# Three-compartment Petri dish, 90 mm, with lid

**Who and why**
- Microbiology laboratories compare three gel media or samples side by side.
- One dish instead of three saves bench space, handling and waste.
- It is sold sterile, used once and thrown away.

**Use**
- Three equal compartments, each with at least 16 cm² of floor, take 5 to 7 ml.
- Each holds 10 ml before liquid reaches its neighbour. The samples may share their air.
- Samples are read through the top and the bottom.
- The lid comes off and goes on many times, with one hand and without lifting the dish.
- Air reaches the samples, but gel dries slowly and falling dust stays out.
- Closed dishes are turned over by hand for incubation.

**Must fit**
- ISO 24998, dish 90: base 85 to 91 mm outside and 13 to 20 mm high. Lid 92.5 ± 1 mm outside, 6 to 10.5 mm high, and 1 to 3 mm wider inside than the base.
- Gripper jaws 5 mm high take the closed dish by its base.
- A suction cup 60 mm across takes the lid by the middle of its top.

**Limits**
- Closed height: 18 mm at most.
- Mass, empty: 17 g at most.
- Fifteen filled dishes stand in a stack, also on a trolley tilted by 10 degrees. Dishes must not cling together.
- The base's wall bears a pinch of 5 N with the lid off.
- Storage at 4 °C, incubation up to 45 °C, gel poured at up to 60 °C.
- Irradiation at 25 kGy; water-based media; wiping with ethanol.

**Business**
- 10 million a year.
- Factory cost: 7 euro cents or less, sterile and packed.

**Who makes it**
- We are a laboratory-ware maker with sheet forming, plastics moulding, welding, printing and clean-room packing. Outside suppliers offer glass, film, rubber, adhesives, toolmaking and irradiation.

# The design

## What the stack and the fingers ask

The largest steady load is the stack. A filled dish weighs 15.3 g, as the sizes below come out, plus 3 × 7 g of gel, or 36 g. Fourteen of them press on the lowest lid with 14 × 0.036 × 9.81 = 5 N. The other load is the 5 N pinch on an open base.

Lifting the lid must not lift the dish. A base with three 5 ml fills weighs about 23 g, so any catch stronger than 0.23 N picks it up. That almost rules out a catch.

## Choosing the layout

| Question | Option | Result |
|---|---|---|
| Three compartments | Three trays in a plain dish | A second floor 0.75 mm thick adds about 4.5 g. Even without the dividers the dish reaches 19 g, over the 17 g limit |
| | Loose star-shaped insert | About 150 mm of joint along floor and wall, any of which can leak |
| | **Dividers in one piece with the base** | No joint and no third piece to pay for |
| Divider height | Up to the rim, 12.75 mm | With the same top and draft, the root grows to 1.05 mm on a 0.75 mm floor and would sink |
| | **7 mm** | Holds about 13 ml; the air is shared, which is allowed |
| Holding the lid | Snap fit | Lifts the base with it, or needs a second hand |
| | **Weight alone** | 7 g, so 0.07 N to lift |
| Letting air in | Holes in the top | Dust falls straight in |
| | **Slit over the rim, under a skirt** | Air has to turn upwards to get in |

## Keeping three media apart

The dividers stand at 120 degrees. Each sector has about 18.3 cm² of flat floor. A 7 ml fill is 3.7 mm deep, which leaves 3.3 mm for slopping. On a trolley tilted by 10 degrees, liquid would stand about 3.7 + 37 × tan 10° = 10 mm deep in a corner and run over. Gel must set first; for liquid samples the dividers would have to be higher.

A divider is 0.85 mm thick at the root and 0.6 mm at the top, with 1 degree of draft a side. Its average is close to the 0.75 mm floor. A root of 0.53 mm would sink less, but its top would be only 0.53 − 2 × 7 × tan 1° = 0.29 mm, which is hard to fill. The risk of a faint sink line under the dividers stays open. It is greatest at the centre, where the blended junction is 1.2 mm across. If the first mouldings show a line that disturbs reading, the dividers must become lower and thinner at the root.

The tops are rounded at 0.25 mm, and so are the roots. The dividers run into the wall, so no slot is left at their ends.

## A lid that breathes and finds its seat

The lid is 92.5 mm outside. A 1 mm edge at the mouth, before rounding, leaves 90.5 mm inside. The base is 88 mm at the rim, 2.5 mm less. Both walls have 2 degrees of draft, so the closest gap is at the rim, at 1.0 mm a side.

Three lugs under the lid's ceiling rest on the rim. Three always touch, even if the rim is slightly wavy. They are 0.25 mm high and leave a slit of about 2π × 44 × 0.25 = 69 mm².

Each lug has a flat 3.5 mm long, whose outer end is buried in the skirt, and 2 mm of ramp inward. The ramp runs out into the ceiling, so a misplaced lug cannot hook outside the rim.

The mouth is rounded inside at 0.5 mm. The lid therefore finds its way if it is put on up to about 1.5 mm aside. Beyond that it may perch on the rim and need a nudge.

The skirt ends 7 mm above the bench. That leaves room for the 5 mm jaws, and the lid is free after 7 mm of lift.

## Stacking without scratches or suction

The base's wall runs on below the floor as a foot ring 0.5 mm high. It keeps the floor, which is the lower window, off the bench. The foot is 87.0 mm outside and drops into a ring on the lid below, 87.6 mm inside and 0.6 mm high. The play is 0.3 mm a side. The ring lies near the edge, so the middle of the top stays flat for the suction cup.

Three notches in the foot and five gaps in the lid's ring let air in between stacked dishes.

## Clear plastic, thin and filled from the edge

Polystyrene is clear, cheap, and stands the radiation dose, the media and an ethanol wipe. It softens near 90 °C, well above the 60 °C pour. Polycarbonate is tougher but costs several times as much, which the 7 cent aim does not allow. Polypropylene is hazy.

The wall is 0.75 mm. At 1 mm the dish would weigh about 20 g. At 0.5 mm the pinch strength near the open rim, which I estimate at 9 N, would fall with the square of the thickness to 4 N.

Forming from sheet would fold each divider from two layers, and could not put separate details on the two faces of the lid. Injection moulding makes both pieces with a straight pull.

| Piece | Material | Process | What the process asks |
|---|---|---|---|
| Base | Medical polystyrene, clear | Injection moulding | Even wall, draft of 1 to 2 degrees, parting at the rim, dividers cut as tapered slots in the core |
| Lid | Medical polystyrene, clear | Injection moulding | The same wall and draft, parting at the mouth, ring in the cavity and lugs in the core |

At an estimated 7 s a cycle, one cavity would need 19,400 hours for 10 million pieces, more than a year holds. Eight cavities need about 2,400 hours for each piece.

The gate lies in a notch of the base's foot ring and in a gap of the lid's ring. A gate in the centre would nearly halve the flow path but mark the windows. From the edge, the base's plastic flows about 100 mm, or 130 times the wall thickness. Filling and roundness need proving on the first mould.

A plate strips each piece off the core by its edge, so no pins mark the windows. There are no bought parts.

## From mould to sleeve

1. Take the bases and lids from the moulds in the clean room.
2. Set the base down, open side up.
3. Lower the lid onto it, at any angle.
4. Stack the closed dishes, weld them into a sleeve, box and irradiate them.

## Check against the brief

| Target | Verdict |
|---|---|
| Three equal floors of 16 cm² or more | Met: about 18.3 cm² each |
| 5 to 7 ml fill; 10 ml before it spills over | Met: about 13 ml, on a level bench |
| Read through top and bottom | To be tested: sink lines under the dividers |
| Lid off with one hand, dish stays | Met: 0.07 N, no catch |
| Air in, slow drying, dust out | To be tested: slit of 0.25 mm under a skirt |
| Turned over by hand | To be tested: only thumb and fingers hold the lid, and it falls off if they let go |
| Base to ISO 24998 | Met: 88 mm outside (85 to 91), 14 mm high (13 to 20) |
| Lid to ISO 24998 | Met: 92.5 mm outside (91.5 to 93.5), 8.6 mm high (6 to 10.5), 2.5 mm wider inside just above the mouth's rounding and 2.0 mm at the rim (1 to 3) |
| 5 mm jaws on the base | Met: 7 mm of wall below the skirt |
| 60 mm suction cup | Met: flat top inside an 87.6 mm ring |
| Closed height of 18 mm | Met: 7 + 8.6 = 15.6 mm |
| 17 g | Met: 15.3 g |
| Stack of 15, also at 10 degrees | To be tested, see below |
| Dishes do not cling | To be tested: notches and gaps admit air |
| 5 N pinch, lid off | To be tested: estimated at 9 N near the rim |
| 4 to 60 °C, 25 kGy, media, ethanol | Met by the material, which softens near 90 °C and stands over 1,000 kGy; acetone and autoclaving destroy it |
| 7 cents | Not costed; served by two pieces, thin walls, polystyrene and moulds without slides. Resin, moulding, packing and irradiation must be priced before release |

The stack is the weakest point. Each dish can sit 0.3 + 1.0 = 1.3 mm aside on the one below. If all lean the same way, the centre of the upper fourteen is about 0.3 + 6.5 × 1.3 = 8.8 mm off the lowest lid's axis. With that lid fully aside on its base, the line between two lugs' contacts on the rim is still about 21 mm from that axis, so the stack stands on a level bench. A tilt of 10 degrees adds about 104 × tan 10° = 18 mm, and 27 mm is outside the lugs. The lid then tips 0.25 mm until its ceiling meets the rim, and the slit closes there. Six lugs, whose lines lie about 44 × cos 30° = 38 mm out, would keep it level; the model has three. Whether the whole stack still stands must be tried, as must the lid's sag between the lugs. Bearing is no concern: even with all 5 N on one lug, 5 / (1.5 × 0.55) = 6 MPa, and polystyrene bears about 40 MPa.

design.py (build123d, millimetres) builds the pieces and their assembly, and ends with product, the parts list, where each made piece names the folder of its shop programs. Its other words: bodies: what moves as one, the first standing still; joints: a tree, each at 0 in the pose drawn; after: joints that move first; loose: taken away before the rest moves; stops: copies that meet at the end of a range; order: each copy with the way it comes from, and how far; show: about six seconds of the product at work; yearly: how many are made in a year; spec: the ratings, loads, sizes and flows of such a product; turn: leaves its place by turning.

FILE: design.py
"""Three-compartment Petri dish, 90 mm, with a vented lid: two mouldings of clear polystyrene."""
from math import cos, radians, sin, sqrt, tan

from build123d import *


WALL = 0.75
DRAFT = 2
CORNER_R = 0.4
EDGE_R = 0.2
RING_DRAFT = 10  # flanks of both rings, their gaps and the lugs

# Base: dish 90, ISO 24998
BASE_D = 88
BASE_H = 14
SECTORS = 3
DIVIDER_H = 7
DIVIDER_ROOT = 0.85  # on average as thin as the floor, which would sink under a thicker rib
DIVIDER_DRAFT = 1
DIVIDER_R = 0.25
JUNCTION_R = 0.8
FOOT_H = 0.5
FOOT_W = 0.8
NOTCHES = 3  # let air under a stacked dish, and the first hides the gate
NOTCH_W = 4.5
NOTCH_ANGLE = 108

# Lid: dish 90 lid, ISO 24998
LID_D = 92.5
LID_H = 8
BAND_H = 1.5
BAND_STEP = 0.25
LEAD_IN = 0.5  # rounds the inside of the mouth
RING_H = 0.6
RING_W = 1
RING_PLAY = 0.3  # a side, round the foot of the next dish
GAPS = 5  # let air in between stacked dishes, and the first hides the gate
GAP_W = 8
GAP_ANGLE = 108
LUGS = 3
LUG_H = 0.25  # the vent slit over the rim
LUG_W = 1.5
LUG_L = 3.5  # the flat, which stays over the rim with the lid 2 aside
LUG_RAMP = 2  # runs out into the ceiling, so that no lug hooks outside the rim

LEAN = 10.6
LEAN_WAY = 119.5
LID_TURN = 215
LIFT = 20

TAPER = tan(radians(DRAFT))
RING_TAPER = tan(radians(RING_DRAFT))
BASE_R = BASE_D / 2
FOOT_R = BASE_R - BASE_H * TAPER
FLOOR = FOOT_H + WALL
FLOOR_R = BASE_R - WALL - (BASE_H - FLOOR) * TAPER
LID_R = LID_D / 2
SKIRT_R = LID_R - BAND_STEP
CEILING = LID_H - WALL
CEILING_R = SKIRT_R - WALL - CEILING * TAPER
RING_R = FOOT_R + RING_PLAY


def level(shapes, z):
    """The edges or faces that lie flat at height z, from the axis outward."""
    return shapes.filter_by(Plane.XY).filter_by_position(Axis.Z, z - 0.01, z + 0.01).sort_by_distance((0, 0, z))


def air_gap(width, depth):
    """What a gap takes out of a ring that runs along y and stands on z = 0: sloped ends with rounded roots."""
    with BuildPart() as gap:
        with BuildSketch(Plane.YZ) as section:
            Trapezoid(width - 2 * depth * RING_TAPER, depth, 90 + RING_DRAFT, align=(Align.CENTER, Align.MIN))
            fillet(section.vertices().group_by(Axis.Y)[0], EDGE_R)
        extrude(amount=2 * RING_W, both=True)
    return gap.part


def make_base():
    notch = Pos(Z=FOOT_H) * Rot(X=180) * air_gap(NOTCH_W, FOOT_H)
    with BuildPart() as base:
        # Floor and wall; the wall runs on as the foot ring, which keeps the floor off the bench
        with BuildSketch(Plane.XZ):
            Polygon((0, FOOT_H), (FOOT_R - FOOT_W - FOOT_H * RING_TAPER, FOOT_H), (FOOT_R - FOOT_W, 0), (FOOT_R, 0),
                    (BASE_R, BASE_H), (BASE_R - WALL, BASE_H), (FLOOR_R, FLOOR), (0, FLOOR), align=None)
        revolve()
        fillet(level(base.edges(), 0) + level(base.edges(), FOOT_H) + level(base.edges(), BASE_H)[:1], EDGE_R)
        fillet(level(base.edges(), FLOOR), CORNER_R)

        # Air notches in the foot ring
        with PolarLocations(FOOT_R, NOTCHES, NOTCH_ANGLE):
            add(notch, mode=Mode.SUBTRACT)

        # Dividers, which end inside the wall
        with BuildSketch(Plane.XY.offset(FLOOR)) as star:
            with PolarLocations(0, SECTORS):
                Rectangle(FLOOR_R + 0.8 * WALL, DIVIDER_ROOT, align=(Align.MIN, Align.CENTER))
            fillet(star.vertices().sort_by_distance((0, 0, 0))[:SECTORS], JUNCTION_R)
        extrude(amount=DIVIDER_H, taper=DIVIDER_DRAFT)
        fillet(level(base.edges(), FLOOR + DIVIDER_H)[:3 * SECTORS], DIVIDER_R)  # two sides and a bend to each basin
        fillet(level(base.edges(), FLOOR)[:3 * SECTORS], DIVIDER_R)  # their roots, along the floor and up the wall
    return base.part


def make_lid():
    gap = Pos(Z=LID_H) * air_gap(GAP_W, RING_H)
    with BuildPart() as lug:
        with BuildSketch(Plane.XY.offset(CEILING)):
            Rectangle(LUG_L + LUG_RAMP, LUG_W + 2 * LUG_H * RING_TAPER, align=(Align.MAX, Align.CENTER))
        with BuildSketch(Plane.XY.offset(CEILING - LUG_H)):
            Rectangle(LUG_L, LUG_W, align=(Align.MAX, Align.CENTER))
        loft(ruled=True)
    with BuildPart() as lid:
        # Top and skirt, with a stiffening band round the mouth
        with BuildSketch(Plane.XZ):
            Polygon((0, CEILING), (CEILING_R, CEILING), (SKIRT_R - WALL, 0), (LID_R, 0),
                    (LID_R - BAND_H * TAPER, BAND_H), (SKIRT_R - (BAND_H + BAND_STEP) * TAPER, BAND_H + BAND_STEP),
                    (SKIRT_R - LID_H * TAPER, LID_H), (0, LID_H), align=None)
        revolve()
        fillet(level(lid.edges(), LID_H) + level(lid.edges(), CEILING), CORNER_R)
        fillet(level(lid.edges(), BAND_H + BAND_STEP), EDGE_R)
        fillet(level(lid.edges(), 0)[0], LEAD_IN)

        # Vent lugs, which rest on the base's rim
        with PolarLocations(CEILING_R + WALL / 3, LUGS):
            add(lug.part)

        # Stacking ring, which takes the foot of the next dish, and its air gaps
        with BuildSketch(Plane.XZ):
            with Locations((RING_R, LID_H)):
                Trapezoid(RING_W, RING_H, 90 - RING_DRAFT, align=Align.MIN)
        revolve()
        fillet(level(lid.edges(), LID_H + RING_H) + level(lid.edges(), LID_H)[:2], EDGE_R)
        with PolarLocations(RING_R, GAPS, GAP_ANGLE):
            add(gap, mode=Mode.SUBTRACT)
    return lid.part


lean, way = radians(LEAN), radians(LEAN_WAY)
HALF_CHORD = sqrt(LID_R**2 - (BASE_H / sin(lean) - LID_R)**2)
TOE = sqrt(BASE_R**2 - HALF_CHORD**2) + BASE_H / tan(lean)
LEANING = Rot(Z=LEAN_WAY) * Pos(X=TOE) * Rot(Y=LEAN) * Pos(X=-LID_R) * Rot(Z=LID_TURN)

if __name__ == "__main__":
    assembly = Compound(children=[
        Location() * make_base(),  # Base-1
        LEANING * make_lid(),  # Lid-1
    ])

SEAT = Vector(0, 0, BASE_H - CEILING + LUG_H)
ACROSS = Vector(sin(way), -cos(way), 0)
PIVOT = (LEANING.position + SEAT) / 2 + ACROSS.cross(SEAT - LEANING.position) / (2 * tan(lean / 2))

# Fingers take the lid by its skirt, and fingertips the dish by the 7 mm of wall below it; forces in N
BY_SKIRT = {"grip": "Lid-1", "at": (LEANING * Pos(Z=LID_H / 2)).position + ACROSS * SKIRT_R, "hold": "Base-1"}
BY_WALL = {"grip": "Base-1", "at": [BASE_R, 0, SEAT.Z / 2]}
BY_WEIGHT = {"by": ["weight"], "source": "worked"}
LID_N = 0.07
DISH_N = 0.15
SWING_N = 0.007

# To turn the closed dish over, fingers under the floor and a thumb on the lid clamp it at CLAMP_R from the axis
CLAMP_R = 34
CLAMP_N = 2
BY_CLAMP = {"mate": "hand", "grip": "Base-1", "at": [CLAMP_R, 0, FOOT_H], "hold": "Lid-1"}

product = {
    "name": "Three-compartment Petri dish, 90 mm, with lid",
    "yearly": 10_000_000,
    "pieces": {
        "Base": {"folder": "base", "material": "PS medical", "finish": "clear"},
        "Lid": {"folder": "lid", "material": "PS medical", "finish": "clear"},
    },
    "bodies": {"base": ["Base-1"], "lid": ["Lid-1"]},
    # Nothing hinges or guides the lid: it comes right off, and spins freely on its lugs with 1 mm of side play.
    "joints": [
        {"name": "lid", "type": "turn-slide", "on": "base", "moves": "lid", "at": PIVOT, "axis": [0, 0, 1], "about": ACROSS,
         "range": {"slide": [0, LIFT], "turn": [0, LEAN]}, "after": {"lid.slide": LIFT, "lid.turn": LEAN}, "loose": True},
    ],
    "stops": [{"joint": "lid.slide", "at": 0, "between": ["Lid-1", "Base-1"]}],
    "order": [{"put": ["Base-1"]}, {"put": ["Lid-1"], "from": [0, 0, 1], "travel": LIFT}],
    "show": [
        {"move": {"lid.slide": LIFT}, "seconds": 0.8},
        {"move": {"lid.turn": LEAN}, "seconds": 1},
        {"move": {"lid.slide": 0}, "seconds": 1},
        {"move": {"lid.slide": 0}, "seconds": 0.8},
        {"move": {"lid.slide": LIFT}, "seconds": 0.8},
        {"move": {"lid.turn": 0}, "seconds": 1},
        {"move": {"lid.slide": 0}, "seconds": 0.8},
    ],
    "spec": {
        "mates": [["Base-1", "dish 90"], ["Lid-1", "dish 90 lid"]],
        "wetted": ["Base-1", "Lid-1"],
        "meets": ["water", "ethanol"],
        "range_c": [4, 60],
        "grams": 15.3,
        # A stack of 15 filled dishes bears on the rim through three lugs; here all of it at one spot
        "loads": [{"on": "Base-1", "newtons": 5, "way": [0, 0, -1], "at": [BASE_R - WALL / 2, 0, BASE_H]}],
        "acts": [
            {"act": "lift", "mate": "bench", **BY_WALL, **BY_WEIGHT, "curve": [[0, DISH_N], [LIFT, DISH_N]]},
            {"act": "take lid off", "joint": "lid.slide", "from": 0, "to": LIFT, **BY_SKIRT, **BY_WEIGHT,
             "curve": [[0, LID_N], [LIFT, LID_N]]},
            {"act": "carry lid aside", "joint": "lid.turn", "from": LEAN, "to": 0, **BY_SKIRT, **BY_WEIGHT,
             "curve": [[LEAN, SWING_N], [0, -SWING_N]]},
            {"act": "carry lid back", "joint": "lid.turn", "from": 0, "to": LEAN, **BY_SKIRT, **BY_WEIGHT,
             "curve": [[0, SWING_N], [LEAN, -SWING_N]]},
            {"act": "put lid on", "joint": "lid.slide", "from": LIFT, "to": 0, **BY_SKIRT, **BY_WEIGHT,
             "curve": [[LIFT, -LID_N], [0, -LID_N]]},
            {"act": "clamp lid on base", **BY_CLAMP, "by": ["finger and thumb press the lugs on the rim"],
             "source": "usual, 1 to 3 N", "curve": [[0, 0], [0.1, CLAMP_N]]},
            # The wrist's torque in N mm about the clamp, which stays shut: the weight on an arm that swings over
            {"act": "turn closed dish over", **BY_CLAMP, **BY_WEIGHT,
             "curve": [[turn, round(DISH_N * CLAMP_R * cos(radians(turn)), 1)] for turn in range(0, 181, 30)]},
            {"act": "set on the stack", "mate": "stacking ring", **BY_WALL, **BY_WEIGHT,
             "curve": [[0, -DISH_N], [LIFT, -DISH_N]]},
        ],
    },
}
